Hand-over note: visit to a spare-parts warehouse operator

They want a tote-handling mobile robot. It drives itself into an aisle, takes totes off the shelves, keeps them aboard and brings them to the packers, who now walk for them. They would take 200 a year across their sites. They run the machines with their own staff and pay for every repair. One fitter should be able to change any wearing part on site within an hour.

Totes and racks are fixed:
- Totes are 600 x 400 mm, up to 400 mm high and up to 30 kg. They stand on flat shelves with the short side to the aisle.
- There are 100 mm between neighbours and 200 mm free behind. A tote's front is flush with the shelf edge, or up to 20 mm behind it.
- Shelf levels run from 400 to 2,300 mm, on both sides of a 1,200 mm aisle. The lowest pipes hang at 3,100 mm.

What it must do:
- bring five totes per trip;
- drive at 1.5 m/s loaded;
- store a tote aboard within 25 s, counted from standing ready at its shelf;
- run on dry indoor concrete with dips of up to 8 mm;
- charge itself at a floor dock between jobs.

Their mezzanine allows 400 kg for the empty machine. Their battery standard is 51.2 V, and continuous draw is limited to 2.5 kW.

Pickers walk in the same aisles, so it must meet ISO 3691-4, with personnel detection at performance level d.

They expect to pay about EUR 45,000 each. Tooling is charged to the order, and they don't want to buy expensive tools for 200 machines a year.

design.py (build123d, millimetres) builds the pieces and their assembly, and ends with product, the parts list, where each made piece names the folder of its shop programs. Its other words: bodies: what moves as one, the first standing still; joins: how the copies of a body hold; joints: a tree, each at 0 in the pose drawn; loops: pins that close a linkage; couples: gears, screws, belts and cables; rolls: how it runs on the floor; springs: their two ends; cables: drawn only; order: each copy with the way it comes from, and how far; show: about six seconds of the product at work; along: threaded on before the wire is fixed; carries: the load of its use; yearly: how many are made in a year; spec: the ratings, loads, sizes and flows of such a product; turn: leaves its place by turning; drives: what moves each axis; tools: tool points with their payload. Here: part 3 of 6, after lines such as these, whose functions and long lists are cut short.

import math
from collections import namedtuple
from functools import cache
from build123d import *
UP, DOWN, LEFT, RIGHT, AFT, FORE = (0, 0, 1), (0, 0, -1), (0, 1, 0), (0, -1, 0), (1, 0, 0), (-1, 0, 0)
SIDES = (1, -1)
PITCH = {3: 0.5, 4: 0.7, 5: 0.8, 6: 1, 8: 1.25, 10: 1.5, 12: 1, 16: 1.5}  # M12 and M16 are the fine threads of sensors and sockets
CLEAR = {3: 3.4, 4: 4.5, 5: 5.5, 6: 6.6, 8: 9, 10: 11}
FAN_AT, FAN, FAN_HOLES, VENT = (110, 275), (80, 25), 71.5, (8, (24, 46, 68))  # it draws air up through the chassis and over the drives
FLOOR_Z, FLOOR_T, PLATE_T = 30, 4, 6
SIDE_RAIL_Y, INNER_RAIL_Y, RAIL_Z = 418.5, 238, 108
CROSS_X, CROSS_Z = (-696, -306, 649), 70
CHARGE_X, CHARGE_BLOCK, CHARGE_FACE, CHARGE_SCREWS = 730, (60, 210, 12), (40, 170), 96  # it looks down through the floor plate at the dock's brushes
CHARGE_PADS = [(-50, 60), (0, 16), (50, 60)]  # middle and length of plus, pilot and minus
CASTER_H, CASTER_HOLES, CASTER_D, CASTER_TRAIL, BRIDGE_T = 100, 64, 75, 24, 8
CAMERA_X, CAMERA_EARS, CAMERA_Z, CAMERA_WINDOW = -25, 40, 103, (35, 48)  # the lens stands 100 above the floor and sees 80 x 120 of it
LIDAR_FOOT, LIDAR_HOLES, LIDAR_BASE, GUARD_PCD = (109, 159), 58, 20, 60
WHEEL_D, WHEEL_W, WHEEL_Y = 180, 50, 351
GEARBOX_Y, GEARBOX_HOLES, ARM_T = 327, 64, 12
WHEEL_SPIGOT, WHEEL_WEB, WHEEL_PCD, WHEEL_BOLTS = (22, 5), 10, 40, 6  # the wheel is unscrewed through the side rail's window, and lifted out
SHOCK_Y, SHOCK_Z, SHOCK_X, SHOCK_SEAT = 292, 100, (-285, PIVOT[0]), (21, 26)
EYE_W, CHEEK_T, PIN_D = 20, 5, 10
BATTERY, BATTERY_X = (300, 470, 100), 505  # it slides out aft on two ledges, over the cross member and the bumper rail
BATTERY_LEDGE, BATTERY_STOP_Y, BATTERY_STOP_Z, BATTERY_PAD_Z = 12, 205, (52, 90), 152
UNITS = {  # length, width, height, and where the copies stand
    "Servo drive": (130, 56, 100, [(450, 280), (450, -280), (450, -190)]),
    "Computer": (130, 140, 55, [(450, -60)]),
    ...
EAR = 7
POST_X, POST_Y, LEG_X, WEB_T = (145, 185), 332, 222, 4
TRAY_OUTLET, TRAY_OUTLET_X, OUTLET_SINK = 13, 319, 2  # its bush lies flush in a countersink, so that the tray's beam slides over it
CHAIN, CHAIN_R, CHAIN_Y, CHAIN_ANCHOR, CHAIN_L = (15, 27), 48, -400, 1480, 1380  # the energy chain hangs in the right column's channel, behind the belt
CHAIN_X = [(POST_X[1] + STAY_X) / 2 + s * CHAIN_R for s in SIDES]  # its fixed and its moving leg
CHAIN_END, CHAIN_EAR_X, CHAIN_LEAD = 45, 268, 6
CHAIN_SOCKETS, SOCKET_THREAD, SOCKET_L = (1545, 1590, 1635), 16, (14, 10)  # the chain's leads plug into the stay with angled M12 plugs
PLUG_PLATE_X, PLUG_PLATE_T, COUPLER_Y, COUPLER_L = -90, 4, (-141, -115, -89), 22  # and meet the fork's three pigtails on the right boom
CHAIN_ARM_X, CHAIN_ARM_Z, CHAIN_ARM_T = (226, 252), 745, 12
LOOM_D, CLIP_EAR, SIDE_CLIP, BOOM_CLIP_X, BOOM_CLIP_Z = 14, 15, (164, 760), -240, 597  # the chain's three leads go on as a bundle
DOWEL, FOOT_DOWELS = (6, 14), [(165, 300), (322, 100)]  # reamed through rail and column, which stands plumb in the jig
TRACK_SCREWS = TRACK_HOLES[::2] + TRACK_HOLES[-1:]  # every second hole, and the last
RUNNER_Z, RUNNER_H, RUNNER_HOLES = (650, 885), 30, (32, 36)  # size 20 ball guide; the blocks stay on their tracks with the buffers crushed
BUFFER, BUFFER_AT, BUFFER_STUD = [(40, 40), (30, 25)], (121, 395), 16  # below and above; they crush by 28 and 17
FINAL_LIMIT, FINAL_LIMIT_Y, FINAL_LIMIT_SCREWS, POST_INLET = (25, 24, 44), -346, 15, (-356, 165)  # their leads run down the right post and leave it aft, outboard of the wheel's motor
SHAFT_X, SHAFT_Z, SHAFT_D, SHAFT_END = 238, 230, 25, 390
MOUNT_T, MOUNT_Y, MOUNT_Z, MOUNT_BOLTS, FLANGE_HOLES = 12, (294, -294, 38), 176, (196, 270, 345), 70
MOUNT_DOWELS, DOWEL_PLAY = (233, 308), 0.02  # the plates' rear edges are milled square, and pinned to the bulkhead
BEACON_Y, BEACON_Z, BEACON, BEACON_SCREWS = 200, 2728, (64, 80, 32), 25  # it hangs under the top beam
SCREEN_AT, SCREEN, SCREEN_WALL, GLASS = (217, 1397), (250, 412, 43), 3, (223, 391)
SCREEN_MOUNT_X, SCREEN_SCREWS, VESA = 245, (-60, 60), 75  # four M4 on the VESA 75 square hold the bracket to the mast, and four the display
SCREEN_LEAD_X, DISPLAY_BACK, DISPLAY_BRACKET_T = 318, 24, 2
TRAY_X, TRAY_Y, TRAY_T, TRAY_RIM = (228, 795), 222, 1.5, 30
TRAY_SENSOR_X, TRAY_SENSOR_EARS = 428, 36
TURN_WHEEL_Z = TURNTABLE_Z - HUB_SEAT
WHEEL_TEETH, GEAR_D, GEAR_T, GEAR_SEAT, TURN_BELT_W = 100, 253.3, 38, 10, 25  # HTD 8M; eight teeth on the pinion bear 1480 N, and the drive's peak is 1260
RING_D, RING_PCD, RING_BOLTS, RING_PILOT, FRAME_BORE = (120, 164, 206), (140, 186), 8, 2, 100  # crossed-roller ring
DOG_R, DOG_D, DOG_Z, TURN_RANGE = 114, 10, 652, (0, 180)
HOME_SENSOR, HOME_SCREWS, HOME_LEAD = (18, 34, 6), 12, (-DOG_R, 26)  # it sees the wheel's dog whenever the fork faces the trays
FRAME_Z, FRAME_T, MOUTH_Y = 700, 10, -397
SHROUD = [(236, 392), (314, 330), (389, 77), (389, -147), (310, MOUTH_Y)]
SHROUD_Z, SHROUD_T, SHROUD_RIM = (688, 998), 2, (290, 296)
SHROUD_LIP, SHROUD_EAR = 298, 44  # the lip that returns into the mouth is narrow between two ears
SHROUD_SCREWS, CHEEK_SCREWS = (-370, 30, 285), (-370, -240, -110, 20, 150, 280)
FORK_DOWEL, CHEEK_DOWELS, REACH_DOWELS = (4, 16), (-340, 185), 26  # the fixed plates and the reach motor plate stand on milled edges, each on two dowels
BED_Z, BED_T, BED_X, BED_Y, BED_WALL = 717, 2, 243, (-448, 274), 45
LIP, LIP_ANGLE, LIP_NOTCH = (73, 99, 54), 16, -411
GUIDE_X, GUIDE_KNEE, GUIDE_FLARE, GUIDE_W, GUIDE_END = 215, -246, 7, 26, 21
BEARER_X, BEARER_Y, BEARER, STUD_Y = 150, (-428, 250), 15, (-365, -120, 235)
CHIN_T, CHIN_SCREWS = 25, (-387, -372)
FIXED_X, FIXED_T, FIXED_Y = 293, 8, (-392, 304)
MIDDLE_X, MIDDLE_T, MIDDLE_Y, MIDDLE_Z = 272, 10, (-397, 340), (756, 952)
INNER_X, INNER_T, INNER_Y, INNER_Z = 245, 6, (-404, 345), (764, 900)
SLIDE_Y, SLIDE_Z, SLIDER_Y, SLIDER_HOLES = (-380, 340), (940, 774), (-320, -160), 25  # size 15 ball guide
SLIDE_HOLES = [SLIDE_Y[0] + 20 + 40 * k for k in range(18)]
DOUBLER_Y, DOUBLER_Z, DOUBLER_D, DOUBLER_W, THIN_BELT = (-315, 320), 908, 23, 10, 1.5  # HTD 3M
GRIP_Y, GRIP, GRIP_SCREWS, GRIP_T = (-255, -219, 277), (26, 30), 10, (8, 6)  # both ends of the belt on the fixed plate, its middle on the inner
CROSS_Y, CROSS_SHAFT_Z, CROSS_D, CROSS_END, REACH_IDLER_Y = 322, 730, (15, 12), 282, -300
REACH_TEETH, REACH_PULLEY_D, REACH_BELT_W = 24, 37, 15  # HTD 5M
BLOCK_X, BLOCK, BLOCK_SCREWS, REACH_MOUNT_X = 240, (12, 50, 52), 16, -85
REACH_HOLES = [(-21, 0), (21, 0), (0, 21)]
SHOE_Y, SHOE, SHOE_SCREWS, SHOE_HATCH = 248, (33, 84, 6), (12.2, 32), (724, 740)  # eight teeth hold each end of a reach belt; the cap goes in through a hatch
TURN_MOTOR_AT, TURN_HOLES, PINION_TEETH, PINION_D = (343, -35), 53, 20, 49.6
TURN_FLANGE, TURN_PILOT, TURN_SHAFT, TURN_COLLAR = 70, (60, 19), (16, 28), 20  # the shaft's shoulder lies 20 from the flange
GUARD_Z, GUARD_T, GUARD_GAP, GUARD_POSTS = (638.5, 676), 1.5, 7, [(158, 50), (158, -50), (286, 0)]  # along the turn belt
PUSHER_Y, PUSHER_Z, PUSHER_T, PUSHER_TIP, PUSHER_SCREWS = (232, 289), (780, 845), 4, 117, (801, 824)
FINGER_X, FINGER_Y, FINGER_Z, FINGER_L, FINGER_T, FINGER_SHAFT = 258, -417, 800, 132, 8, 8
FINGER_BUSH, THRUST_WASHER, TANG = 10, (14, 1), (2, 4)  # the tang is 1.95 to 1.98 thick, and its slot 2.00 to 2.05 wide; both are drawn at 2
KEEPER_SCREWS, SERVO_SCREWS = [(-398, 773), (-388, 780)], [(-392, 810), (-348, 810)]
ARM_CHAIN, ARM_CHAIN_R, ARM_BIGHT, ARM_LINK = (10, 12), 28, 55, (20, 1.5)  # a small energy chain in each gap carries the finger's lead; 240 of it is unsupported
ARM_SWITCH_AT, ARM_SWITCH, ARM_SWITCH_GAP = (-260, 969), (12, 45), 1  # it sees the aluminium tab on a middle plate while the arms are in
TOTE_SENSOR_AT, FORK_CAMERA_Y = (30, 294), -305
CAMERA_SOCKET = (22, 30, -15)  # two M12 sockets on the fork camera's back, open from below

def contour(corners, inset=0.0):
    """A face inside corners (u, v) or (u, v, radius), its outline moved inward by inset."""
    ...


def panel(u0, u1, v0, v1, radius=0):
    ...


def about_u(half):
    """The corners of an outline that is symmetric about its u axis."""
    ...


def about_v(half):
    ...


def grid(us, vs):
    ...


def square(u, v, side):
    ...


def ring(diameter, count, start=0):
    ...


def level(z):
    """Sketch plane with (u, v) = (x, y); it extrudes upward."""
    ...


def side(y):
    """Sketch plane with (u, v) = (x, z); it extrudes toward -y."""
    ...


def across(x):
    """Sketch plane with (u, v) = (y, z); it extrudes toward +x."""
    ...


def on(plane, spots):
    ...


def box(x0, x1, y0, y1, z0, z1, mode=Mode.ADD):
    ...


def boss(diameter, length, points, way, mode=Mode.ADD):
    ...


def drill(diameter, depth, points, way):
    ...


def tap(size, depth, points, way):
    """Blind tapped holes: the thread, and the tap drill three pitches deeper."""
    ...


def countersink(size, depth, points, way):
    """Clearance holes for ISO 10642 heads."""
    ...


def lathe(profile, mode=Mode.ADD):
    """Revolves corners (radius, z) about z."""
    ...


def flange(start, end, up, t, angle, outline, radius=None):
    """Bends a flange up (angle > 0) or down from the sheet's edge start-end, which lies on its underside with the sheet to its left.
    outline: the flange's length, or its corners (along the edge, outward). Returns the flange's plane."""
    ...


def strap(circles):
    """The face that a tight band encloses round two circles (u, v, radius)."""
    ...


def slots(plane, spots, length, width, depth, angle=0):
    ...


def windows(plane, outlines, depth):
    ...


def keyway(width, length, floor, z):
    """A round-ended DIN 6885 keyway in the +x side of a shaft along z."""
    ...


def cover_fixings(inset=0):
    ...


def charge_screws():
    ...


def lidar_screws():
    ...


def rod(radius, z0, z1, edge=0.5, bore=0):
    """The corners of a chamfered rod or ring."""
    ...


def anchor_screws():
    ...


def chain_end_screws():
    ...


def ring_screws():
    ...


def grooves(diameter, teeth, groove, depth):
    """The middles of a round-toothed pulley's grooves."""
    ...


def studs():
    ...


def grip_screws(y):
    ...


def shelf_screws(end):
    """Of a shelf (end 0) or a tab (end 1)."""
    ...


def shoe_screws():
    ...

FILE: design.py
def make_inner_plate():
    (y0, y1), (z0, z1), face, t, tab = INNER_Y, INNER_Z, across(-INNER_T / 2), INNER_T, GRIP_Y[2]
    with BuildPart() as plate:
        extrude(face * contour([(y0, z0, 2), (y1, z0, 2), (y1, z1, 2), (tab + 28, z1, 2), (tab + 28, 982, 3), (tab - 28, 982, 3), (tab - 28, z1, 2), (y0, z1, 6)]), t)
        drill(3, t, on(face, [(y, SLIDE_Z[1]) for y in SLIDE_HOLES] + shelf_screws(1)), AFT)
        drill(8, t, on(face, [(-291 + 87.5 * k, 865) for k in range(8)]), AFT)  # for cable ties
        drill(CLEAR[3], t, on(face, SERVO_SCREWS), AFT)
        drill(CLEAR[4], t, on(face, grip_screws(tab) + KEEPER_SCREWS), AFT)
        drill(4, t, on(face, pusher_screws()), AFT)
    return plate.part


def pusher_screws():
    return [(PUSHER_Y[0] + 14, z) for z in PUSHER_SCREWS]


def make_pusher():
    """x = 0 is the inner plate's face, z = 0 the middle of the paddle."""
    t, half, reach = PUSHER_T, (PUSHER_Z[1] - PUSHER_Z[0]) / 2, INNER_X - PUSHER_TIP - 2 * PUSHER_T
    y = PUSHER_Y[1] - 2 * t
    with BuildPart() as paddle:
        extrude(across(-t) * contour([(PUSHER_Y[0], -half, 4), (y, -half), (y, half), (PUSHER_Y[0], half, 4)]), t)
        flange((0, y, half), (0, y, -half), FORE, t, 90, [(0, 0), (2 * half, 0), (2 * half, reach, 10), (0, reach, 10)])
        drill(CLEAR[4], t, [(0, u, v - PUSHER_Z[0] - half) for u, v in pusher_screws()], FORE)
    return paddle.part


def make_grip_block():
    (length, width), t = GRIP, GRIP_T[0]
    with BuildPart() as block:
        extrude(across(-t / 2) * contour(panel(-length / 2, length / 2, -width / 2, width / 2, 2)), t)
        drill(CLEAR[4], t, [(-t / 2, 0, s * GRIP_SCREWS) for s in SIDES], AFT)
    return block.part


Comb = namedtuple("Comb", "length width thick belt pitch groove depth teeth squeeze")
GRIP_COMB, SHOE_COMB = Comb(*GRIP, GRIP_T[1], DOUBLER_W, 3, 2, 1.2, 8, 0), Comb(SHOE[1], SHOE[0], 8, REACH_BELT_W, 5, 3, 2.2, 16, 0.3)


def comb_grooves(comb):
    return [comb.pitch * (k + 0.5) for k in range(-comb.teeth // 2, comb.teeth // 2)]


def comb_cap(comb, hole, spots):
    """A cap for a belt along x: the belt's back lies at z = 0, the lands stop short of it by the squeeze, and grooves in the channel take the teeth."""
    with BuildPart() as cap:
        extrude(level(-comb.thick) * contour(panel(-comb.length / 2, comb.length / 2, -comb.width / 2, comb.width / 2, 2)), comb.thick - comb.squeeze)
        box(-comb.length, comb.length, -(comb.belt + 1) / 2, (comb.belt + 1) / 2, -THIN_BELT, 0, Mode.SUBTRACT)
        slots(level(-THIN_BELT - comb.depth), grid(comb_grooves(comb), [0]), comb.belt, comb.groove, comb.thick, 90)
        drill(hole, comb.thick, on(Plane.XY, spots), DOWN)
    return cap.part


def make_grip_cap():
    return comb_cap(GRIP_COMB, 4, [(0, s * GRIP_SCREWS) for s in SIDES])


def shoe_holes():
    return grid([s * SHOE_SCREWS[0] for s in SIDES], [k * SHOE_SCREWS[1] for k in (1, 0, -1)])


def make_belt_shoe():
    w, length, t = SHOE
    with BuildPart() as shoe:
        extrude(contour(panel(-w / 2, w / 2, -length / 2, length / 2, 2)), t)
        drill(4, t, on(Plane.XY, shoe_holes()), UP)
        countersink(4, t, [(0, y - SHOE_Y, 0) for y in shoe_screws()], UP)
    return shoe.part


def make_shoe_cap():
    return comb_cap(SHOE_COMB, CLEAR[4], [spot[::-1] for spot in shoe_holes()])


KEEPER = dict(half=7, tail=-382, cheek=8, gap=FINGER_T + 2 * THRUST_WASHER[1] + 0.3, low=INNER_Z[0] + 2, shelf=FINGER_Z - 13, top=FINGER_Z + 12)


def keeper_outline():
    k = KEEPER
    a, b = FINGER_Y - k["gap"] / 2, FINGER_Y + k["gap"] / 2
    return contour([(a - k["cheek"], k["low"], 3), (k["tail"], k["low"], 1), (k["tail"], k["shelf"], 1), (b + k["cheek"], k["shelf"], 2.7), (b + k["cheek"], k["top"], 1),
                    (b, k["top"], 1), (b, k["shelf"], 2.7), (a, k["shelf"], 2.7), (a, k["top"], 1), (a - k["cheek"], k["top"], 3)])


def make_finger_keeper():
    """Two cheeks with bushes; the front one takes the pull of the tote through a thrust washer."""
    k = KEEPER
    with BuildPart() as keeper:
        extrude(across(0) * keeper_outline(), k["half"], both=True)
        drill(FINGER_BUSH, 2 * k["cheek"] + k["gap"], [(0, FINGER_Y - k["gap"] / 2 - k["cheek"], FINGER_Z)], LEFT)
        drill(4, 2 * k["half"], on(across(-k["half"]), KEEPER_SCREWS), AFT)
    return keeper.part


def make_finger():
    with BuildPart() as finger:
        extrude(side(FINGER_T / 2) * strap([(0, 0, 10), (0, FINGER_L - 7, 7)]), FINGER_T, dir=RIGHT)
        drill(FINGER_SHAFT, FINGER_T, [(0, FINGER_T / 2, 0)], RIGHT)
        drill(4, 11, [(11, 0, 0)], FORE)
    return finger.part


FINGER_SHAFT_END, FINGER_FLAT = KEEPER["gap"] / 2 + KEEPER["cheek"] + 1, (FINGER_SHAFT / 2 - 0.5, 6)


def make_finger_shaft():
    """Along z about the finger's middle, with a flat for the set screw and a slot for the servo's tang, which gives it torque only."""
    end, (flat, wide) = FINGER_SHAFT_END, FINGER_FLAT
    with BuildPart() as shaft:
        lathe(rod((FINGER_SHAFT - 0.03) / 2, -end, end))
        box(flat, FINGER_SHAFT, -5, 5, -wide / 2, wide / 2, Mode.SUBTRACT)
        box(-5, 5, -TANG[0] / 2, TANG[0] / 2, end - TANG[1], end, Mode.SUBTRACT)
    return shaft.part


def make_bearing_block():
    """Seats a 6001 bearing from x = 0; z = 0 is the shaft's axis."""
    (t, w, h), foot = BLOCK, FRAME_Z - CROSS_SHAFT_Z
    with BuildPart() as block:
        box(0, t, -w / 2, w / 2, foot, foot + h)
        drill(28, 8, [(0, 0, 0)], AFT)
        drill(24, t, [(0, 0, 0)], AFT)
        tap(5, 12, [(t / 2, s * BLOCK_SCREWS, foot) for s in SIDES], UP)
    return block.part


def make_reach_motor_plate():
    foot = FRAME_Z - CROSS_SHAFT_Z
    with BuildPart() as plate:
        extrude(across(0) * contour(about_v([(REACH_DOWELS + 6, foot), (REACH_DOWELS + 6, 28, 8)])), 10)
        drill(22, 10, [(0, 0, 0)], AFT)
        drill(CLEAR[4], 10, on(across(0), REACH_HOLES), AFT)
        tap(5, 12, [(5, s * BLOCK_SCREWS, foot) for s in SIDES], UP)
        drill(FORK_DOWEL[0] + DOWEL_PLAY, 10, [(5, s * REACH_DOWELS, foot) for s in SIDES], UP)
    return plate.part


CROSS_KEYS = [(MIDDLE_X - 2, 4, 16, CROSS_D[1]), (2 - MIDDLE_X, 4, 16, CROSS_D[1]), (REACH_MOUNT_X - 20, 5, 25, CROSS_D[0])]  # middle, width, length, shaft
KEY_DEPTH = {4: 2.5, 5: 3, 6: 3.5, 8: 4}


def cross_shaft_profile():
    body, end = CROSS_D[0] / 2, (CROSS_D[1] + 0.01) / 2  # ground k6
    return about_u([(0, CROSS_END), (end - 0.5, CROSS_END), (end, CROSS_END - 0.5), (end, BLOCK_X), (body - 0.3, BLOCK_X), (body, BLOCK_X - 0.3)])


def make_cross_shaft():
    with BuildPart() as shaft:
        lathe(cross_shaft_profile())
        for z, width, length, diameter in CROSS_KEYS:
            keyway(width, length, diameter / 2 - KEY_DEPTH[width], z)
    return shaft.part


def make_fork_bed():
    t, x, (y0, y1), z, (inner, outer, reach) = BED_T, BED_X, BED_Y, BED_Z - BED_T, LIP
    with BuildPart() as bed:
        extrude(level(z) * contour(about_v([(x, y1 - 2 * t), (x, y0), (inner, y0), (inner, LIP_NOTCH, 4)])), t)
        flange((x, y1 - 2 * t, z), (-x, y1 - 2 * t, z), UP, t, 90, BED_WALL - t)
        wide = x - inner
        flange((inner, y0, z), (x, y0, z), UP, t, -LIP_ANGLE, [(0, 0), (wide, 0), (wide, 9, 3), (outer - inner, reach, 4), (0, reach, 4)])
        flange((-x, y0, z), (-inner, y0, z), UP, t, -LIP_ANGLE, [(0, 0), (wide, 0), (wide, reach, 4), (wide - outer + inner, reach, 4), (0, 9, 3)])
        drill(5, t, on(level(z), studs()), UP)
        drill(16, t, [(TOTE_SENSOR_AT[0], y1, BED_Z + 20)], RIGHT)
    return bed.part


def make_tote_guide():
    """A channel, open outward, whose front end flares; x = 0 is its inner face and z = 0 its middle."""
    t, back, flare = BED_T, BED_Y[1] - 3 * BED_T, GUIDE_KNEE - BED_Y[0] - 6
    half, knee, lip = BED_WALL / 2 - 2 * t, GUIDE_KNEE + 4, GUIDE_W - 2 * t
    with BuildPart() as guide:
        extrude(across(0) * contour(about_u([(back, half), (knee, half), (knee, half - 3), (GUIDE_KNEE, half - 3)])), t)
        flange((0, back, half), (0, knee, half), AFT, t, 90, lip)
        flange((0, knee, -half), (0, back, -half), AFT, t, 90, lip)
        wide = 2 * (half - 3)
        mouth = flange((0, GUIDE_KNEE, half - 3), (0, GUIDE_KNEE, 3 - half), AFT, t, GUIDE_FLARE,
                       [(0, 0), (wide, 0), (wide, 3), (wide + 7, 8, 2), (wide + 7, flare), (-7, flare), (-7, 8, 2), (0, 3)])
        flange(*on(mouth, [(0, -flare), (wide, -flare)]), mouth.z_dir, t, 90 - GUIDE_FLARE, GUIDE_END)  # the arm's guide blocks pass over it
    return guide.part


def make_bed_bearer():
    with BuildPart() as bar:
        box(-BEARER / 2, BEARER / 2, *BEARER_Y, 0, BEARER)
        drill(CLEAR[5], BEARER, [(0, y, 0) for y in STUD_Y], UP)
    return bar.part


def make_lip_support():
    z, root, run = BED_Z - BED_T, BED_Y[0], LIP[2] - 6
    drop = run * math.tan(math.radians(LIP_ANGLE))
    with BuildPart() as chin:
        extrude(across(-CHIN_T / 2) * contour([(-362, FRAME_Z), (-362, z), (root + 1, z), (root + 1 - run, z - drop), (root + 1 - run, z - drop - 4), (root + 25, FRAME_Z - 14, 10), (MOUTH_Y - 1, FRAME_Z - 12), (MOUTH_Y - 1, FRAME_Z)]), CHIN_T)
        tap(4, 11.2, [(0, y, FRAME_Z) for y in CHIN_SCREWS], UP)
    return chin.part


def make_shroud_wall():
    """Half of the shroud's wall; z = 0 is half way up."""
    t, half, ear = SHROUD_T, (SHROUD_Z[1] - SHROUD_T - SHROUD_Z[0]) / 2, SHROUD_RIM[0]
    closed, waist = [(-50, SHROUD[0][1]), *((x, y, 2 * t) for x, y in SHROUD), (-50, MOUTH_Y)], half - SHROUD_EAR
    with BuildPart() as wall:
        extrude(level(-half) * contour(closed), 2 * half)
        extrude(level(-half) * contour(closed, t), 2 * half, mode=Mode.SUBTRACT)
        windows(level(-half), [[(0, 500), (0, 0), (ear, -300), (ear, -500), (-100, -500), (-100, 500)]], 2 * half)
        windows(side(MOUTH_Y + t), [about_u([(SHROUD_LIP, waist - SHROUD_LIP + ear, 2), (ear - 2, waist + 2)])], t)
    return wall.part


def shroud_screws():
    return grid([s * (FIXED_X + FIXED_T / 2) for s in SIDES], SHROUD_SCREWS)


def make_shroud_rim():
    with BuildPart() as rim:
        extrude(contour(about_v([*((x, y, 2 * SHROUD_T) for x, y in SHROUD), (SHROUD_RIM[0], MOUTH_Y, 2), (*SHROUD_RIM, 4)])), SHROUD_T)
        drill(CLEAR[4], SHROUD_T, on(Plane.XY, shroud_screws()), UP)
    return rim.part


# ======== Bought parts. Fasteners, ball bearings, guides, pulleys and the battery have their catalogue sizes;
CAP_HEAD = {3: (5.5, 3), 4: (7, 4), 5: (8.5, 5), 6: (10, 6), 8: (13, 8), 10: (16, 10)}
BUTTON_HEAD = {3: (5.7, 1.65), 4: (7.6, 2.2), 5: (9.5, 2.75), 6: (10.5, 3.3), 8: (14, 4.4)}
SOCKET = {3: 2, 4: 2.5, 5: 3, 6: 4, 8: 5, 10: 8}
LOCK_NUT = {4: (7, 3.2, 5), 5: (8, 4.7, 6.2), 6: (10, 5.2, 7), 10: (16, 8.4, 11.4)}
E_CLIP = {8: (16, 1), 12: (23, 1.3)}
BALL_BEARING = {"6004": (20, 27, 42, 12), "6001": (12, 17.1, 28, 8)}


def hexagon(across_flats, z0, z1, mode=Mode.ADD):
    extrude(level(z0) * contour(ring(across_flats / math.cos(math.pi / 6), 6)), z1 - z0, dir=UP, mode=mode)


@cache
def make_screw(standard):
    kind, size = standard.split()
    d, length = (int(n) for n in size[1:].split("x"))
    wide, high = {"ISO4762": CAP_HEAD, "ISO7380": BUTTON_HEAD}.get(kind, {d: (d, 0)})[d]
    head = {"ISO4762": [(d / 2, 0), (wide / 2, 0), (wide / 2, 0.9 * high), (wide / 2 - 0.1 * high, high)],
            "ISO7380": [(d / 2, 0), (wide / 2, 0), (wide / 2, 0.15 * high), (0.45 * wide, 0.4 * high), (0.22 * wide, high)],
            "ISO10642": [(d / 2, -0.62 * d), (1.12 * d, 0)], "ISO4026": [(d / 2, 0)]}[kind]
    with BuildPart() as screw:
        lathe([(0, -length), (d / 2 - 0.4, -length), (d / 2, 0.4 - length), *head, (0, high)])
        hexagon(d / 2 if kind == "ISO4026" else SOCKET[d], high - 0.3 * d, high, Mode.SUBTRACT)
    return screw.part


def make_lock_nut(d):
    flats, body, high = LOCK_NUT[d]
    with BuildPart() as nut:
        hexagon(flats, 0, body)
        boss(0.85 * flats, high, [(0, 0, 0)], UP)
        drill(d, high, [(0, 0, 0)], UP)
    return nut.part


def make_sleeve(bore, outside, length, collar=None):
    """Washers, spacers, bearing rings, bushes and pins; a collar (diameter, thickness) lies below z = 0."""
    with BuildPart() as sleeve:
        lathe(panel(bore / 2, outside / 2, 0, length))
        if collar:
            lathe(panel(bore / 2, collar[0] / 2, -collar[1], 0))
    return sleeve.part


def make_push_bush(hole):
    return make_sleeve(hole - 3, hole, 5, (hole + 3, 1.5))


def make_bore_grommet():
    """Its flange lies on the fork's frame, and its barb catches in the bearing's pilot."""
    r, grip = FRAME_BORE / 2 - 0.1, FRAME_T - RING_PILOT + 0.1
    with BuildPart() as grommet:
        lathe([(r - 2, -1.5), (r + 3, -1.5), (r + 3, 0), (r, 0), (r, grip), (r + 0.6, grip), (r - 0.4, grip + 1.8), (r - 2, grip + 1.8)])
    return grommet.part


def make_flush_bush():
    r, sunk = TRAY_OUTLET / 2, 0.4
    with BuildPart() as bush:
        lathe([(r - 1.5, sunk), (r + OUTLET_SINK - sunk, sunk), (r, OUTLET_SINK), (r, 5), (r - 1.5, 5)])
    return bush.part


def make_dowel_pin(size=DOWEL):
    diameter, length = size
    with BuildPart() as pin:
        lathe(rod(diameter / 2, 0, length, diameter / 10))
    return pin.part


def make_spring_pin():
    """A slotted spring pin, as it sits in its hole."""
    with BuildPart() as pin:
        lathe(rod(DOG_D / 2, 0, 30, 1, DOG_D / 2 - 2))
        box(0, DOG_D, -0.3, 0.3, 0, 30, Mode.SUBTRACT)
    return pin.part


GUARD_POST = FRAME_Z - FRAME_T - GUARD_Z[0] - GUARD_T


def make_standoff():
    with BuildPart() as post:
        hexagon(7, 0, GUARD_POST)
        boss(4, 8, [(0, 0, GUARD_POST)], UP)
        drill(4, 10, [(0, 0, 0)], UP)
    return post.part


CLIP_R = LOOM_D / 2 + 2


def make_cable_clip():
    """A lined P-clip for a cable along y; its ear lies on z = 0 and points along x."""
    with BuildPart() as clip:
        box(0, CLIP_EAR + 6, -6, 6, 0, 2)
        boss(2 * CLIP_R, 12, [(0, -6, CLIP_R)], LEFT)
        drill(LOOM_D, 12, [(0, -6, CLIP_R)], LEFT)
        drill(CLEAR[4], 2, [(CLIP_EAR, 0, 0)], UP)
    return clip.part


def make_threaded_rod():
    with BuildPart() as stud:
        lathe(rod(3, -165, 0))
    return stud.part


def make_stud():
    with BuildPart() as stud:
        lathe(rod(2.5, 0, 35, 0.1))
    return stud.part


def make_e_clip(groove):
    outside, thick = E_CLIP[groove]
    with BuildPart() as clip:
        lathe(panel(groove / 2, outside / 2, 0, thick))
        box(0, outside, -0.42 * groove, 0.42 * groove, 0, thick, Mode.SUBTRACT)
    return clip.part


def make_inner_ring(number):
    bore, race, _, width = BALL_BEARING[number]
    return make_sleeve(bore, race, width)


def make_outer_ring(number):
    _, race, outside, width = BALL_BEARING[number]
    return make_sleeve(race + 0.1, outside, width)


def make_key(width, length):
    """DIN 6885 A, lying along z with its underside at x = 0."""
    with BuildPart() as key:
        extrude(across(0) * Rot(0, 0, 90) * strap([(s * (length - width) / 2, 0, width / 2) for s in SIDES]), min(width, 7), dir=AFT)
    return key.part


def keyed_bore(diameter, key, z0, z1):
    drill(diameter + 0.02, z1 - z0, [(0, 0, z0)], UP)
    box(0, diameter / 2 - KEY_DEPTH[key] + min(key, 7) + 0.3, -key / 2, key / 2, z0, z1, Mode.SUBTRACT)


def keyed_stub(diameter, key, z0, z1):
    """A gearbox's shaft end with its key fitted."""
    lathe(rod(diameter / 2, z0, z1))
    add(Pos(diameter / 2 - KEY_DEPTH[key], 0, (z0 + z1) / 2) * make_key(key, 0.7 * (z1 - z0)))


def servo(plane, flange_size, length):
    """A servo motor with brake and encoder, standing on the plane."""
    half = flange_size / 2
    body = about_u([(half, half - 8), (half - 8, half), (8 - half, half), (-half, half - 8)])
    extrude(plane * contour(panel(-half, half, -half, half, 4)), 12, dir=plane.z_dir)
    extrude(plane * contour(body), length - 28, dir=plane.z_dir)
    extrude(plane * contour(body, 4), length, dir=plane.z_dir)


def make_wheel_gearmotor():
    """Its output points along z from the flange at z = 0, its motor along x."""
    with BuildPart() as unit:
        extrude(level(-80) * contour(panel(-40, 40, -40, 40, 3)), 80)
        boss(60, 6, [(0, 0, 0)], UP)
        servo(across(40).shift_origin((40, 0, -40)), 80, 215)
        drill(56.1, 12, [(0, 0, 6)], DOWN)
        drill(6, 16, on(Plane.XY, square(0, 0, GEARBOX_HOLES)), DOWN)
    return unit.part


WHEEL_FACE = WHEEL_Y - GEARBOX_Y


def wheel_screws():
    return ring(WHEEL_PCD, WHEEL_BOLTS)


def make_wheel_output():
    spigot, high = WHEEL_SPIGOT
    with BuildPart() as hub:
        lathe(rod(28, -6, WHEEL_FACE))
        lathe(rod((spigot - 0.05) / 2, 0, WHEEL_FACE + high, 1))
        drill(8, 14, on(level(WHEEL_FACE), wheel_screws()), DOWN)
    return hub.part


def make_wheel_core():
    rim, bore = WHEEL_D / 2 - 15, WHEEL_SPIGOT[0] / 2
    with BuildPart() as core:
        lathe([(bore, 0), (rim, 0), (rim, WHEEL_W), (rim - 6, WHEEL_W), (rim - 8, WHEEL_WEB, 6), (bore, WHEEL_WEB)])
        drill(CLEAR[8], WHEEL_WEB, on(Plane.XY, wheel_screws()), UP)
    return core.part


def make_tyre():
    with BuildPart() as tyre:
        lathe([(WHEEL_D / 2 - 15, 0), (WHEEL_D / 2, 0, 4), (WHEEL_D / 2, WHEEL_W, 4), (WHEEL_D / 2 - 15, WHEEL_W)])
    return tyre.part


def strut_end(seat, stem, length):
    """An eye on y, a spring seat and a stem along z."""
    lathe([(0, 7), (7, 7), (7, seat - 4), (20, seat - 4), (20, seat), (10.5, seat), (10.5, seat + 5), (stem / 2, seat + 5), (stem / 2, length), (0, length)])
    boss(22, EYE_W, [(0, EYE_W / 2, 0)], RIGHT)
    drill(PIN_D, EYE_W, [(0, EYE_W / 2, 0)], RIGHT)


def make_strut_body():
    with BuildPart() as body:
        strut_end(SHOCK_SEAT[0], 20, 100)
        drill(10.05, 60, [(0, 0, 100)], DOWN)
    return body.part


def make_strut_rod():
    with BuildPart() as stem:
        strut_end(SHOCK_SEAT[1], 10, 110)
    return stem.part


def make_caster_plate():
    with BuildPart() as plate:
        extrude(level(CASTER_H - 5) * contour(panel(-42, 42, -42, 42, 8)), 5)
        boss(30, 8, [(0, 0, CASTER_H - 5)], DOWN)
        drill(CLEAR[8], 5, on(level(CASTER_H), square(0, 0, CASTER_HOLES)), DOWN)
    return plate.part


def make_caster_fork():
    axle = (CASTER_TRAIL, CASTER_D / 2)
    with BuildPart() as fork:
        lathe(rod(32, 80, CASTER_H - 5, 2))
        for y in (21, -17):
            extrude(side(y) * contour([(-22, 84), (24, 84), (axle[0] + 13, axle[1] - 12, 10), (axle[0] - 13, axle[1] - 12, 10)]), 4)
        boss(12, 42, [(axle[0], 21, axle[1])], RIGHT)
        drill(30.1, 8, [(0, 0, CASTER_H - 5)], DOWN)
    return fork.part


def make_caster_wheel():
    with BuildPart() as wheel:
        lathe(about_u([(6.05, 16.8), (12, 16.8), (13, 12), (26, 12), (28, 16), (CASTER_D / 2, 16, 5)]))
    return wheel.part


def make_lidar():
    with BuildPart() as lidar:
        extrude(contour(panel(-36, 36, -36, 36, 6)), 4)
        lathe([(0, 0), (34, 0), (34, LIDAR_BASE), (26, LIDAR_BASE), (23, LIDAR_BASE + 50, 3), (0, LIDAR_BASE + 50)])
        drill(CLEAR[4], 4, on(Plane.XY, lidar_screws()), UP)
        drill(3, 8, on(level(LIDAR_BASE), ring(GUARD_PCD, 2)), DOWN)
    return lidar.part


def make_stop_button():
    """For a 22 mm panel hole; the panel's face is z = 0."""
    with BuildPart() as button:
        lathe([(0, -25), (11, -25), (11, 0), (19, 0), (19, 3), (10, 5), (10, 12), (15, 12), (15, 26, 4), (0, 27)])
    return button.part


def make_main_switch():
    with BuildPart() as switch:
        lathe([(0, -25), (11, -25), (11, 0), (15, 0), (15, 5), (13, 7), (0, 7)])
        box(-3, 3, -12, 12, 7, 18)
    return switch.part


def make_brake_release():
    with BuildPart() as switch:
        lathe([(0, -25), (11, -25), (11, 0), (15, 0), (15, 5), (10, 7), (10, 12), (0, 12)])
        box(-1, 1, -4, 4, 6, 12, Mode.SUBTRACT)
    return switch.part


def make_reset_button():
    with BuildPart() as button:
        lathe([(0, -25), (11, -25), (11, 0), (15, 0), (15, 8), (13, 10), (11, 10), (11, 15, 2), (0, 15)])
    return button.part


def make_rescue_socket():
    with BuildPart() as body:
        lathe([(0, -25), (11, -25), (11, 0), (15, 0), (15, 4), (10, 4), (10, 14), (8, 14), (8, 2), (0, 2)])
    return body.part


def make_beacon():
    """A sounder in a case that is screwed on by its +x face, with the lamp's lens below."""
    deep, wide, high = BEACON
    with BuildPart() as unit:
        extrude(level(-high / 2) * contour(panel(-deep / 2, deep / 2, -wide / 2, wide / 2, 4)), high)
        lathe([(0, -high / 2 - 45), (26, -high / 2 - 45, 12), (28, -high / 2), (0, -high / 2)])
        drill(4, 9, [(deep / 2, s * BEACON_SCREWS, 0) for s in SIDES], FORE)
    return unit.part


def m12_fitting(front, back):
    """An M12 socket that is screwed into a wall at z = 0."""
    with BuildPart() as fitting:
        lathe([(0, -back), (6, -back), (6, -9), (SOCKET_THREAD / 2, -9), (SOCKET_THREAD / 2, 0), (7, 0), (7, front), (0, front)])
        hexagon(18, 0, 5)
    return fitting.part


def make_chain_socket():
    return m12_fitting(*SOCKET_L)


def make_coupler():
    return m12_fitting(COUPLER_L, COUPLER_L)


def make_arm_switch():
    """Its sensing face is z = 0."""
    diameter, length = ARM_SWITCH
    with BuildPart() as switch:
        lathe(rod(diameter / 2, 0, length))
    return switch.part


def make_switch_nut():
    with BuildPart() as nut:
        hexagon(18, 0, 6)
        drill(ARM_SWITCH[0], 6, [(0, 0, 0)], UP)
    return nut.part


def make_fan():
    """Its outlet face is z = 0."""
    size, deep = FAN
    with BuildPart() as fan:
        extrude(level(-deep) * contour(panel(-size / 2, size / 2, -size / 2, size / 2, 4)), deep)
        drill(size - 3, deep, [(0, 0, 0)], DOWN)
        boss(34, deep - 2, [(0, 0, -2)], DOWN)
        extrude([level(-5) * Rot(0, 0, turn) * contour(panel(-size / 2, size / 2, -1.5, 1.5)) for turn in (0, 90)], 3, dir=UP)
        drill(CLEAR[4], deep, on(Plane.XY, square(0, 0, FAN_HOLES)), DOWN)
    return fan.part


def make_charge_contacts():
    """Flat pads for the dock's sprung brushes; z = 0 lies on the floor plate, and the pads look down."""
    (deep, wide, thick), (u, v) = CHARGE_BLOCK, CHARGE_FACE
    with BuildPart() as block:
        extrude(contour(panel(-deep / 2, deep / 2, -wide / 2, wide / 2, 6)), thick)
        extrude(contour(panel(-u / 2, u / 2, -v / 2, v / 2, 4)), FLOOR_T, dir=DOWN)
        extrude([contour(panel(5 - u / 2, u / 2 - 5, y - length / 2, y + length / 2, 3)) for y, length in CHARGE_PADS], FLOOR_T + 1, dir=DOWN)
        boss(18, 12, [(0, 0, thick)], UP)
        drill(5, 9, [(0, y, 0) for _, y in charge_screws()], UP)
    return block.part


def make_floor_camera():
    with BuildPart() as camera:
        extrude(contour(panel(-CAMERA_EARS - 8, CAMERA_EARS + 8, -28, 28, 6)), 3)
        extrude(contour(panel(-28, 28, -28, 28, 6)), 43)
        boss(40, 3, [(0, 0, 0)], DOWN)
        drill(CLEAR[4], 3, [(s * CAMERA_EARS, 0, 0) for s in SIDES], UP)
    return camera.part


def battery_threads():
    return [(BATTERY[0] / 2, s * BATTERY_STOP_Y, BATTERY_STOP_Z[1] - CROSS_Z) for s in SIDES]


def make_battery():
    length, width, high = BATTERY
    with BuildPart() as pack:
        extrude(contour(panel(-length / 2, length / 2, -width / 2, width / 2, 6)), high)
        box(length / 2, length / 2 + 16, -28, 28, 60, 85)  # socket
        for s in SIDES:  # handles
            extrude(level(30) * contour(panel(length / 2 - 20, length / 2 + 42, s * 55, s * 175, 14)), 10)
            windows(level(30), [panel(length / 2, length / 2 + 32, s * 65, s * 165, 4)], 10)
        drill(6, 12, battery_threads(), FORE)
    return pack.part


def make_unit(length, width, high):
    """An electronics case with two ears and a row of keyed sockets."""
    with BuildPart() as case:
        extrude(contour(panel(-length / 2, length / 2, -width / 2, width / 2, 3)), high - 8)
        extrude(contour(panel(-length / 2 - 2 * EAR, length / 2 + 2 * EAR, -12, 12, 3)), 3)
        extrude([contour(panel(u - length / 9, u + length / 9, -6, 6)) for u in (-0.3 * length, 0, 0.3 * length)], high)
        drill(CLEAR[4], 3, [(s * (length / 2 + EAR), 0, 0) for s in SIDES], UP)
    return case.part


def make_rail(width, high, length, holes, screw, sunk):
    """A profile rail along x from 0, its foot on z = 0."""
    w = width / 2
    with BuildPart() as rail:
        extrude(across(0) * contour(about_v([(w - 0.6, 0), (w, 0.6), (w, high - 5.5), (w - 1.5, high - 4.5), (w - 1.5, high - 3), (w, high - 2), (w, high)])), length)
        drill(CLEAR[screw], high, [(x, 0, 0) for x in holes], UP)
        drill(CAP_HEAD[screw][0] + 0.6, sunk, [(x, 0, high) for x in holes], DOWN)
    return rail.part


def make_runner(rail_width, rail_high, size, holes, screw, depth):
    """A ball block on such a rail; size is its length, width and the height of its top."""
    (length, width, top), w, high = size, rail_width / 2 + 0.03, rail_high + 0.03
    with BuildPart() as block:
        box(-length / 2, length / 2, -width / 2 + 0.5, width / 2 - 0.5, 4, top - 0.5)
        box(9 - length / 2, length / 2 - 9, -width / 2, width / 2, 4, top)
        extrude(across(-length / 2) * contour(about_v([(w, 0), (w, high - 5.5), (w - 1.5, high - 4.5), (w - 1.5, high - 3.06), (w, high - 2.06), (w, high)])), length, mode=Mode.SUBTRACT)
        drill(screw, depth, on(level(top), holes), DOWN)
    return block.part


LIFT_RUNNER_HOLES = grid([s * RUNNER_HOLES[1] / 2 for s in SIDES], [s * RUNNER_HOLES[0] / 2 for s in SIDES])


def make_buffer(diameter, high):
    with BuildPart() as pad:
        lathe([(0, -BUFFER_STUD), (4, -BUFFER_STUD), (4, 0), (diameter / 2, 0), (diameter / 2, high, 2), (0, high)])
    return pad.part


def make_final_limit():
    """It looks along z at the end of the runner plate."""
    deep, wide, high = FINAL_LIMIT
    spots = [(0, s * FINAL_LIMIT_SCREWS, deep) for s in SIDES]
    with BuildPart() as switch:
        extrude(contour(panel(-wide / 2, wide / 2, -high / 2, high / 2, 3)), deep)
        drill(CLEAR[4], deep, spots, DOWN)
        drill(8, 9, spots, DOWN)
    return switch.part


def chain_link(x, z):
    """The end link of the energy chain, open along z."""
    (high, wide), y = CHAIN, CHAIN_Y
    extrude(level(z - CHAIN_END / 2) * contour(panel(x - high / 2, x + high / 2, y - wide / 2, y + wide / 2, 1.5)), CHAIN_END)
    windows(level(z - CHAIN_END / 2), [panel(x - high / 2 + 2, x + high / 2 - 2, y - wide / 2 + 2.5, y + wide / 2 - 2.5)], CHAIN_END)


def make_chain_anchor():
    web = WEB_T - SIDE_RAIL_Y
    with BuildPart() as end:
        chain_link(CHAIN_X[0], CHAIN_ANCHOR)
        extrude(side(web + 4) * contour(panel(CHAIN_EAR_X - 7, CHAIN_X[0] - CHAIN[0] / 2 + 2, CHAIN_ANCHOR - 20, CHAIN_ANCHOR + 20)), 4)
        drill(CLEAR[4], 4, on(side(web), anchor_screws()), LEFT)
    return end.part


def make_chain_end():
    x = CHAIN_X[1] + CHAIN[0] / 2
    with BuildPart() as end:
        chain_link(CHAIN_X[1], CHAIN_ARM_Z + 8 - CHAIN_END / 2)
        box(x - CHAIN[0], x - 2, CHAIN_Y - 11, CHAIN_Y + 11, CHAIN_ARM_Z - 7, CHAIN_ARM_Z + 8, Mode.SUBTRACT)
        drill(CLEAR[4], 2, on(across(x), chain_end_screws()), FORE)
    return end.part

def make_arm_link():
    """An end link of a finger's chain, along y, with its floor on z = 0."""
    (high, wide), (length, floor) = ARM_CHAIN, ARM_LINK
    with BuildPart() as end:
        box(-wide / 2, wide / 2, -length / 2, length / 2, 0, high)
        box(2 - wide / 2, wide / 2 - 2, -length / 2, length / 2, floor, high, Mode.SUBTRACT)
        drill(CLEAR[3], floor, [(0, 0, 0)], UP)
    return end.part


def make_home_sensor():
    wide, length, high = HOME_SENSOR
    with BuildPart() as sensor:
        extrude(contour(panel(-wide / 2, wide / 2, -length / 2, length / 2, 2)), high)
        drill(CLEAR[3], high, [(0, s * HOME_SCREWS, 0) for s in SIDES], UP)
        drill(6.5, 2, [(0, s * HOME_SCREWS, high) for s in SIDES], DOWN)
    return sensor.part


def make_limit_switch():
    """An inductive switch; y = 0 is the leg of the column, x = 0 its screws."""
    with BuildPart() as switch:
        extrude(side(0) * contour(panel(-6, 35, -26, 26, 5)), 3)
        extrude(side(20) * contour(panel(10, 35, -20, 20, 4)), 20)
        drill(CLEAR[4], 3, [(0, 0, s * 18) for s in SIDES], RIGHT)
    return switch.part


def make_flange_bearing():
    with BuildPart() as housing:
        extrude(contour(panel(-47.5, 47.5, -47.5, 47.5, 12)), 14)
        lathe(rod(34, 0, 27, 3))
        drill(34.1, 27, [(0, 0, 0)], UP)
        drill(12, 14, on(Plane.XY, square(0, 0, FLANGE_HOLES)), UP)
    return housing.part


def set_screw_hole(size, radius, z):
    """Tapped from the -x side, opposite the key."""
    drill(size, radius, [(-radius, 0, z)], AFT)


def make_bearing_insert():
    with BuildPart() as insert:
        lathe(rod(17, 2, 36, 0.5, SHAFT_D / 2))
        set_screw_hole(6, 17, 31.5)
    return insert.part


def make_shaft_gearmotor(case, offset, motor, holes, screw, sleeve):
    """A shaft-mounted gearmotor. Its flange is z = 0, its case (width, depth) lies below, and its motor stands offset along y."""
    (width, depth), (size, length) = case, motor
    with BuildPart() as unit:
        extrude(level(-depth) * contour(panel(-width / 2, width / 2, -width / 2, offset + size / 2, 6)), depth)
        servo(Plane((0, offset, -depth), x_dir=AFT, z_dir=DOWN), size, length)
        drill(sleeve - 1, depth, [(0, 0, 0)], DOWN)
        drill(sleeve + 0.1, depth - 1.9, [(0, 0, -0.95)], DOWN)
        drill(screw, 3 * screw, on(Plane.XY, holes), DOWN)
    return unit.part


def make_hollow_output(outside, depth, bore, key):
    with BuildPart() as sleeve:
        lathe(rod(outside / 2, -depth, 0))
        keyed_bore(bore, key, -depth, 0)
    return sleeve.part


def make_pulley(diameter, teeth, groove, width, rim, hub, bore, key, screw):
    """A flanged HTD pulley about z = 0; rim is (diameter, thickness), and the hub (diameter, length) points up. Without a hub, the set screw lies in a groove."""
    half = width / 2
    with BuildPart() as pulley:
        with BuildSketch(level(-half)):
            Circle(diameter / 2)
            with Locations(*grooves(diameter, teeth, *groove)):
                Circle(groove[0] / 2, mode=Mode.SUBTRACT)
        extrude(amount=width)
        boss(*rim, [(0, 0, half), (0, 0, -half - rim[1])], UP)
        if hub:
            boss(*hub, [(0, 0, half + rim[1])], UP)
        keyed_bore(bore, key, -half - rim[1], half + rim[1] + (hub[1] if hub else 0))
        set_screw_hole(screw, *((hub[0] / 2, half + rim[1] + hub[1] / 2) if hub else (diameter / 2, 0)))
    return pulley.part


def make_belt(wheels, width, thickness):
    """A belt round two wheels (x, y, radius); z = 0 is its middle."""
    # Its teeth are left off, and an open length is drawn closed through its clamps
    with BuildPart() as belt:
        extrude(level(-width / 2) * strap([(x, y, r + thickness) for x, y, r in wheels]), width, dir=UP)
        extrude(level(-width / 2) * strap(wheels), width, dir=UP, mode=Mode.SUBTRACT)
    return belt.part


def make_idler_wheel(diameter, width, rim, bore):
    with BuildPart() as wheel:
        lathe(about_u([(bore / 2 + 0.03, width / 2 + 1.5), (rim / 2, width / 2 + 1.5), (rim / 2, width / 2 + 0.5), (diameter / 2, width / 2 + 0.5)]))
    return wheel.part


def make_idler_core(bore, outside, width, foot, hole):
    """The inner rings of an idler's bearings, with the spacer that it stands on."""
    with BuildPart() as core:
        lathe([(hole / 2, -foot), (outside / 2, -foot), (outside / 2, -width / 2 - 1.6), (bore / 2, -width / 2 - 1.6), (bore / 2, width / 2 + 2), (hole / 2, width / 2 + 2)])
    return core.part


def make_display():
    (w, h), top = GLASS, SCREEN[2]
    with BuildPart() as display:
        extrude(level(top - SCREEN_WALL - 1) * contour(panel(-w / 2, w / 2, -h / 2, h / 2, 8)), SCREEN_WALL + 1)
        extrude(level(DISPLAY_BACK) * contour(panel(-w / 2 - 4, w / 2 + 4, -h / 2 - 4, h / 2 + 4, 16)), top - SCREEN_WALL - DISPLAY_BACK - 0.1)  # 0.1 for the sealing tape
        drill(4, 8, on(level(DISPLAY_BACK), square(0, 0, VESA)), UP)
    return display.part


def make_tray_sensor():
    """y = 0 is the outside of the tray's rim."""
    with BuildPart() as sensor:
        extrude(side(8) * contour(panel(-TRAY_SENSOR_EARS - 6, TRAY_SENSOR_EARS + 6, 9, 25, 3)), 8)
        extrude(side(22) * contour(panel(-24, 24, 7, 33, 3)), 22)
        extrude(side(0) * contour(about_v([(24, 10), (24, 13, 2), (12, 16, 20)])), TRAY_T)
        windows(side(1), [panel(s * 2, s * 20, 19, 30, 2) for s in SIDES], 1)  # sender and receiver
        drill(3, 8, [(s * TRAY_SENSOR_EARS, 0, 17) for s in SIDES], LEFT)
    return sensor.part


RING_Z, RING_H = TURN_WHEEL_Z + GEAR_T - GEAR_SEAT, 25
INNER_RING_H = FRAME_Z - FRAME_T + RING_PILOT - RING_Z


def make_ring_outer():
    race = RING_D[1] / 2 + 0.05
    with BuildPart() as outer:
        lathe([(race, 0), *rod(RING_D[2] / 2, 0, RING_H)[1:-1], (race, RING_H), (race, 17), (race + 4, 13), (race, 9)])
        drill(6, 18, on(Plane.XY, ring_screws()), UP)
    return outer.part


def make_ring_inner():
    race, top = RING_D[1] / 2, INNER_RING_H
    with BuildPart() as inner:
        lathe([(RING_D[0] / 2, 1), (race, 1), (race, 9), (race + 4, 13), (race, 17), (race, top - 0.6), (race - 0.6, top), (RING_D[0] / 2, top)])
        drill(6, 18, on(level(top), ring(RING_PCD[0], RING_BOLTS)), DOWN)
    return inner.part


def make_turn_gearmotor():
    """It stands on its flange at z = 0, with its output downward; the pilot holds the front one of two tapered roller bearings."""
    half = TURN_FLANGE / 2
    with BuildPart() as unit:
        extrude(contour(panel(-half, half, -half, half, 4)), 10)
        boss(TURN_FLANGE, 95, [(0, 0, 0)], UP)
        boss(*TURN_PILOT, [(0, 0, 0)], DOWN)
        servo(level(95), 60, 140)
        drill(25.1, 45, [(0, 0, -TURN_PILOT[1])], UP)
        drill(5, 10, on(Plane.XY, square(0, 0, TURN_HOLES)), UP)
    return unit.part


def make_turn_output():
    diameter, length = TURN_SHAFT
    with BuildPart() as shaft:
        lathe(rod(12.5, -TURN_COLLAR, 45 - TURN_PILOT[1]))
        keyed_stub(diameter, 5, -TURN_COLLAR - length, 1 - TURN_COLLAR)
    return shaft.part


SERVO_Y, SERVO_Z, SERVO_W = (-402, -338), (791, 821), 14


def make_finger_servo():
    with BuildPart() as case:
        extrude(across(-SERVO_W / 2) * contour(panel(*SERVO_Y, *SERVO_Z, 2)), SERVO_W)
        drill(6.05, 10, [(0, SERVO_Y[0], FINGER_Z)], LEFT)
        drill(3, SERVO_W, on(across(-SERVO_W / 2), SERVO_SCREWS), AFT)
    return case.part


def make_servo_shaft():
    """Along z about the finger's middle, with the tang that drives the finger's shaft."""
    face = SERVO_Y[0] - FINGER_Y
    with BuildPart() as shaft:
        boss(6, 10, [(0, 0, face)], UP)
        box(-2.8, 2.8, -TANG[0] / 2, TANG[0] / 2, FINGER_SHAFT_END - TANG[1] + 0.5, face)
    return shaft.part


def make_tote_sensor():
    with BuildPart() as sensor:
        extrude(contour(panel(-39, 39, -9, 9, 3)), 11)
        extrude(contour(panel(-22, 22, -9, 9, 3)), 50)
        boss(14, 8, [(0, -9, BED_Z + 20 - FRAME_Z)], RIGHT)
        drill(4, 11, [(s * 32, 0, 0) for s in SIDES], UP)
    return sensor.part


def make_fork_camera():
    x, y, z = CAMERA_SOCKET
    with BuildPart() as camera:
        extrude(level(-30) * contour(panel(-45, 45, -18, 18, 6)), 30)
        boss(20, 8, [(s * 22, -18, -15) for s in SIDES], RIGHT)
        boss(12, y, [(s * x, 0, z) for s in SIDES], LEFT)
        drill(4, 9, [(s * 35, 0, 0) for s in SIDES], DOWN)
    return camera.part


# ======== Parts list: name, number of copies, and what it is
STEEL, SHEET, BRIGHT = "mild steel S235", "steel DC01", "steel C45"
ALLOY, EXTRUDED, LIGHT_SHEET = "aluminium 6061-T6", "aluminium 6063-T6", "aluminium 5052-H32"
BLUE, GREY, PALE, DARK, ZINC, ANODISED = "#4a5288 plastic", "#b9b9ba paint", "#d4d3d4 paint", "#3a3a3a paint", "zinc steel", "aluminium"
MADE = {
    "Front cover": (1, "ABS", BLUE), "Rear cover": (1, "ABS", BLUE), "Lidar guard": (2, "PA12", "black plastic"),
    "Floor plate": (1, STEEL, GREY), "Side rail": (2, STEEL, GREY), "Inner rail": (2, STEEL, GREY), "Bulkhead": (1, STEEL, GREY),
    "Cross member": (3, STEEL, GREY), "Sill": (1, STEEL, GREY), "Housing tab": (2, STEEL, GREY), "Caster bridge": (4, STEEL, GREY),
    "Pivot lug": (2, STEEL, GREY), "Toggle lug": (2, STEEL, GREY), "Front lidar bracket": (1, STEEL, GREY), "Rear lidar bracket": (1, STEEL, GREY),
    "Cover boss": (len(cover_fixings()), STEEL, GREY), "Deck boss": (4, STEEL, GREY),
    "Swing plate": (2, STEEL, DARK), "Pivot tube": (2, STEEL, DARK), "Strut cheek": (4, STEEL, DARK), "Stop lever": (2, STEEL, DARK),
    "Toggle link": (4, STEEL, ZINC), "Clevis pin": (8, BRIGHT, "steel"), "Pivot pin": (2, BRIGHT, "steel"), "Strut spring": (2, "spring steel", "steel"),
    "End washer": (2, STEEL, ZINC), "Electronics plate": (1, ALLOY, ANODISED), "Battery pad": (1, "foam", "black foam"), "IO board": (2, "FR4", "green plastic"),
    "Left column": (1, EXTRUDED, ANODISED), "Right column": (1, EXTRUDED, ANODISED), "Left cladding": (1, LIGHT_SHEET, GREY), "Right cladding": (1, LIGHT_SHEET, GREY),
    "Top beam": (1, SHEET, GREY), "Antenna pan": (1, SHEET, GREY), "Beam hanger": (2, STEEL, GREY), "Cross housing": (1, SHEET, GREY),
    "Buffer block": (4, ALLOY, ANODISED), "Bearing plate": (2, ALLOY, ANODISED), "Lift motor plate": (1, ALLOY, ANODISED), "Lift shaft": (2, BRIGHT, "steel"),
    "Idler stub": (2, BRIGHT, "blackened steel"), "Top idler": (2, ALLOY, ANODISED), "Idler spacer": (2, BRIGHT, "steel"), "Idler collar": (2, BRIGHT, "steel"),
    "Screen housing": (1, "ABS", "#e4e2e4 plastic"), "Screen bracket": (1, SHEET, ZINC),
    "Tray": (4, SHEET, PALE), "Tray beam": (4, EXTRUDED, ANODISED), "Left tray bracket": (4, SHEET, PALE), "Right tray bracket": (4, SHEET, PALE),
    "Carriage side": (2, STEEL, GREY), "Runner plate": (2, STEEL, GREY), "Carriage rib": (2, STEEL, GREY), "Home flag": (1, STEEL, GREY),
    "Yoke": (1, STEEL, GREY), "Boom": (2, STEEL, GREY), "Turntable": (1, STEEL, GREY),
    "Belt block": (4, ALLOY, ANODISED), "Belt cap": (4, ALLOY, ANODISED), "Turn wheel": (1, ALLOY, ANODISED), "Belt guard": (1, LIGHT_SHEET, DARK),
    "Fork frame": (1, ALLOY, ANODISED), "Fixed plate": (2, ALLOY, ANODISED), "Middle plate": (2, ALLOY, ANODISED), "Inner plate": (2, ALLOY, ANODISED),
    "Pusher": (2, STEEL, GREY), "Grip block": (6, ALLOY, ANODISED), "Grip cap": (6, STEEL, ZINC), "Belt shoe": (2, STEEL, ZINC), "Shoe cap": (2, STEEL, ZINC),
    "Finger keeper": (2, ALLOY, ANODISED), "Finger": (2, "stainless steel 304", "stainless steel"), "Bearing block": (2, ALLOY, ANODISED),
    "Reach motor plate": (1, ALLOY, ANODISED), "Cross shaft": (1, BRIGHT, "steel"), "Finger shaft": (2, BRIGHT, "steel"), "Cable duct": (2, "PA12", "black plastic"),
    "Fork bed": (1, LIGHT_SHEET, "#f0eef0 paint"), "Tote guide": (2, LIGHT_SHEET, "#f0eef0 paint"), "Bed bearer": (2, ALLOY, ANODISED), "Lip support": (2, "acetal (POM)", "black plastic"),
    "Shroud wall": (2, LIGHT_SHEET, DARK), "Shroud rim": (1, LIGHT_SHEET, DARK),
    "Front bumper rail": (1, STEEL, GREY), "Rear bumper rail": (1, STEEL, GREY), "Camera bridge": (1, STEEL, GREY), "Battery ledge": (2, STEEL, GREY), "Battery stop": (2, STEEL, ZINC),
    "Striker": (4, STEEL, GREY), "Chain arm": (1, ALLOY, ANODISED), "Display bracket": (1, LIGHT_SHEET, ANODISED),
    "Nose tab": (2, STEEL, GREY), "Stop bracket": (1, STEEL, GREY), "Service panel": (1, LIGHT_SHEET, ANODISED), "Mount tie": (2, ALLOY, ANODISED), "Mount leg": (1, STEEL, GREY),
    "Plug plate": (1, STEEL, GREY), "Turn motor plate": (1, ALLOY, ANODISED), "Chain shelf": (4, ALLOY, ANODISED), "Chain tab": (4, ALLOY, ANODISED),
}

RAIL_SCREWS = [y for y in SLIDE_HOLES if min(abs(y - idler) for idler in DOUBLER_Y) > 25]
# Every screw without a lock nut goes in with medium thread locker, but for those in plastics.
STANDARD = {
    "Cover screw": (len(cover_fixings()), "ISO7380 M5x12"), "Caster screw": (16, "ISO4762 M8x14"), "Gearbox screw": (8, "ISO4762 M6x25"),
    "Wheel screw": (2 * WHEEL_BOLTS, "ISO4762 M8x22"), "Swing stop": (2, "ISO4762 M10x20"), "Swing stop nut": (2, "ISO7040 M10"), "Clevis clip": (8, "DIN6799 8"), "Pivot clip": (2, "DIN6799 12"),
    "Lidar screw": (4, "ISO4762 M4x8"), "Guard screw": (4, "ISO4762 M3x10"), "Camera screw": (2, "ISO4762 M4x8"), "Contact screw": (2, "ISO7380 M5x10"),
    "Battery screw": (4, "ISO4762 M6x12"), "Fan screw": (4, "ISO7380 M4x35"), "Fan nut": (4, "ISO10511 M4"),
    "Deck screw": (4, "ISO4762 M5x16"), "Unit screw": (2 * sum(len(unit[3]) for unit in UNITS.values()), "ISO4762 M4x8"), "Base board screw": (4, "ISO4762 M3x14"),
    "Foot bolt": (12, "ISO4762 M8x16"), "Track screw": (2 * len(TRACK_SCREWS), "ISO4762 M5x16"), "Buffer screw": (8, "ISO4762 M8x30"), "Foot dowel": (4, "ISO2338 6x14"), "Final limit screw": (4, "ISO4762 M4x25"),
    "Switch screw": (4, "ISO7380 M4x8"), "Mount bolt": (9, "ISO7380 M6x20"), "Flange bolt": (8, "ISO4762 M10x25"), "Lift motor bolt": (4, "ISO4762 M8x30"),
    "Insert set screw": (2, "ISO4026 M6x5"), "Lift set screw": (2, "ISO4026 M6x10"), "Housing screw": (6, "ISO7380 M4x8"),
    "Stub screw": (8, "ISO7380 M6x16"), "Idler inner ring": (4, "BEARING 6004"), "Idler outer ring": (4, "BEARING 6004"), "Idler screw": (2, "ISO4762 M8x20"),
    "Hanger screw": (8, "ISO4762 M5x12"), "Cladding screw": (4, "ISO7380 M4x8"), "Clip screw": (2, "ISO7380 M4x8"),
    "Anchor screw": (2, "ISO7380 M4x8"), "Chain end screw": (2, "ISO7380 M4x10"), "Chain arm screw": (2, "ISO7380 M5x20"),
    "Screen mount screw": (4, "ISO4762 M4x8"), "Screen screw": (4, "ISO7380 M4x10"), "Screen nut": (4, "CLINCH M4"), "Display screw": (4, "ISO7380 M4x8"),
    "Tray bolt": (16, "ISO7380 M8x60"), "Bracket screw": (16, "ISO4762 M6x12"), "Tray sensor screw": (8, "ISO7380 M3x8"),
    "Runner screw": (16, "ISO4762 M5x10"), "Clamp bolt": (8, "ISO4762 M6x16"), "Clamp screw": (16, "ISO4762 M5x25"),
    "Tension bolt": (2, "ROD M6x165"), "Tension nut": (4, "ISO7040 M6"), "Belt guard screw": (3, "ISO7380 M4x8"), "Duct screw": (4, "ISO4762 M3x10"),
    "Outer ring screw": (RING_BOLTS, "ISO4762 M6x35"), "Inner ring screw": (RING_BOLTS, "ISO4762 M6x25"), "Turn motor screw": (4, "ISO4762 M5x14"),
    "Pinion set screw": (1, "ISO4026 M5x12"), "Turntable screw": (RING_BOLTS, "ISO4762 M6x20"), "Hub dowel": (1, "ISO2338 6x14"), "Jack screw": (1, "ISO4026 M6x20"), "Home sensor screw": (2, "ISO7380 M3x10"),
    "Cheek screw": (12, "ISO4762 M4x20"), "Block screw": (6, "ISO4762 M5x20"), "Reach motor screw": (3, "ISO4762 M4x20"), "Reach set screw": (2, "ISO4026 M4x5"),
    "Shaft inner ring": (2, "BEARING 6001"), "Shaft outer ring": (2, "BEARING 6001"), "Reach idler screw": (2, "ISO4762 M8x25"), "Reach stop": (4, "ISO4762 M8x16"),
    "Outer block screw": (16, "ISO4762 M3x12"), "Inner block screw": (16, "ISO4762 M3x14"), "Outer block washer": (16, "ISO7089 M3"), "Inner block washer": (16, "ISO7089 M3"),
    "Outer rail screw": (2 * len(RAIL_SCREWS), "ISO4762 M3x14"), "Inner rail screw": (2 * len(SLIDE_HOLES), "ISO4762 M3x10"),
    "Doubler screw": (4, "ISO4762 M5x25"), "Fixed grip screw": (8, "ISO4762 M4x22"), "Inner grip screw": (4, "ISO7380 M4x20"),
    "Shoe screw": (4, "ISO10642 M4x16"), "Shoe cap screw": (12, "ISO7380 M4x14"), "Pusher screw": (4, "ISO7380 M4x10"),
    "Keeper screw": (4, "ISO7380 M4x16"), "Servo screw": (4, "ISO7380 M3x16"), "Finger set screw": (2, "ISO4026 M4x6"),
    "Bed stud": (6, "STUD M5x35"), "Bed nut": (6, "ISO7040 M5"), "Lip screw": (4, "ISO4762 M4x20"), "Tote sensor screw": (2, "ISO4762 M4x20"),
    "Fork camera screw": (2, "ISO4762 M4x16"), "Fork drive screw": (4, "ISO4762 M4x10"), "Fork board screw": (4, "ISO4762 M3x16"), "Shroud screw": (6, "ISO7380 M4x10"),
    "Service screw": (3, "ISO4762 M4x8"), "Beacon screw": (2, "ISO7380 M4x8"), "Mount dowel": (6, "ISO2338 6x14"), "Tie bolt": (4, "ISO4762 M8x55"), "Leg bolt": (2, "ISO4762 M8x16"),
    "Turn plate screw": (4, "ISO4762 M5x16"), "Fork dowel": (6, "ISO2338 4x16"), "Shelf screw": (16, "ISO4762 M3x16"), "Link screw": (8, "ISO7380 M3x8"), "Switch nut": (1, "ISO4035 M12x1"),
}


def tapped(size, depth, points, way, pitch=None, male=False):
    return [{"male": male, "d": size, "pitch": pitch or PITCH[size], "from": list(point), "to": list(Vector(point) + Vector(way) * depth)} for point in points]


def bought(count, what, material, finish, grams, threads=()):
    return count, {"bought": what, "material": material, "finish": finish, "grams": grams, **({"threads": threads} if threads else {})}


WHEEL_UNIT = "right-angle servo gearmotor 48 V 750 W, 15:1, flange output, with 2.4 N m brake and safety encoder, PL d"
LIFT_UNIT = "shaft-mounted servo gearmotor 48 V 750 W, 25:1, with 3.2 N m brake and absolute safety encoder, PL d"
TURN_UNIT = "planetary servo gearmotor 48 V 200 W, 20:1, flange 70, shaft 16 x 28 on tapered rollers for 3200 N, with brake and absolute encoder"
REACH_UNIT = "shaft-mounted servo gearmotor 48 V 200 W, 20:1, with absolute encoder"
FINGER_UNIT = "slim bus servo 24 V 10 W, 1 N m, with output tang 1.95 to 1.98 thick"
DRIVE_WHEEL, CASTER, STRUT = "drive wheel 180 x 50, polyurethane on iron, flange 6 x M8 on 40", "swivel caster 75, load 250 kg", "spring strut with damper, 160 between eyes"
FLANGE_BEARING, SLEWING_RING = "flange bearing UCF205", "sealed crossed-roller bearing 120 x 206"
REACH_IDLER, DOUBLER = "belt idler 37 x 15 on ball bearings", "belt idler 23 x 10 on ball bearings"
PANEL_THREAD = tapped(22, 12, [(0, 0, -1)], DOWN, 1, True)
FITTING_THREAD = tapped(SOCKET_THREAD, 9, [(0, 0, 0)], DOWN, male=True)
BUFFER_THREAD = tapped(8, BUFFER_STUD, [(0, 0, 0)], DOWN, male=True)
BOUGHT = {
    "Sensing edge": bought(2, "pressure-sensitive safety edge 30 x 15, self-adhesive, 8k2, 10 of overtravel, M8 plug", "rubber", "#262626 rubber", 450),
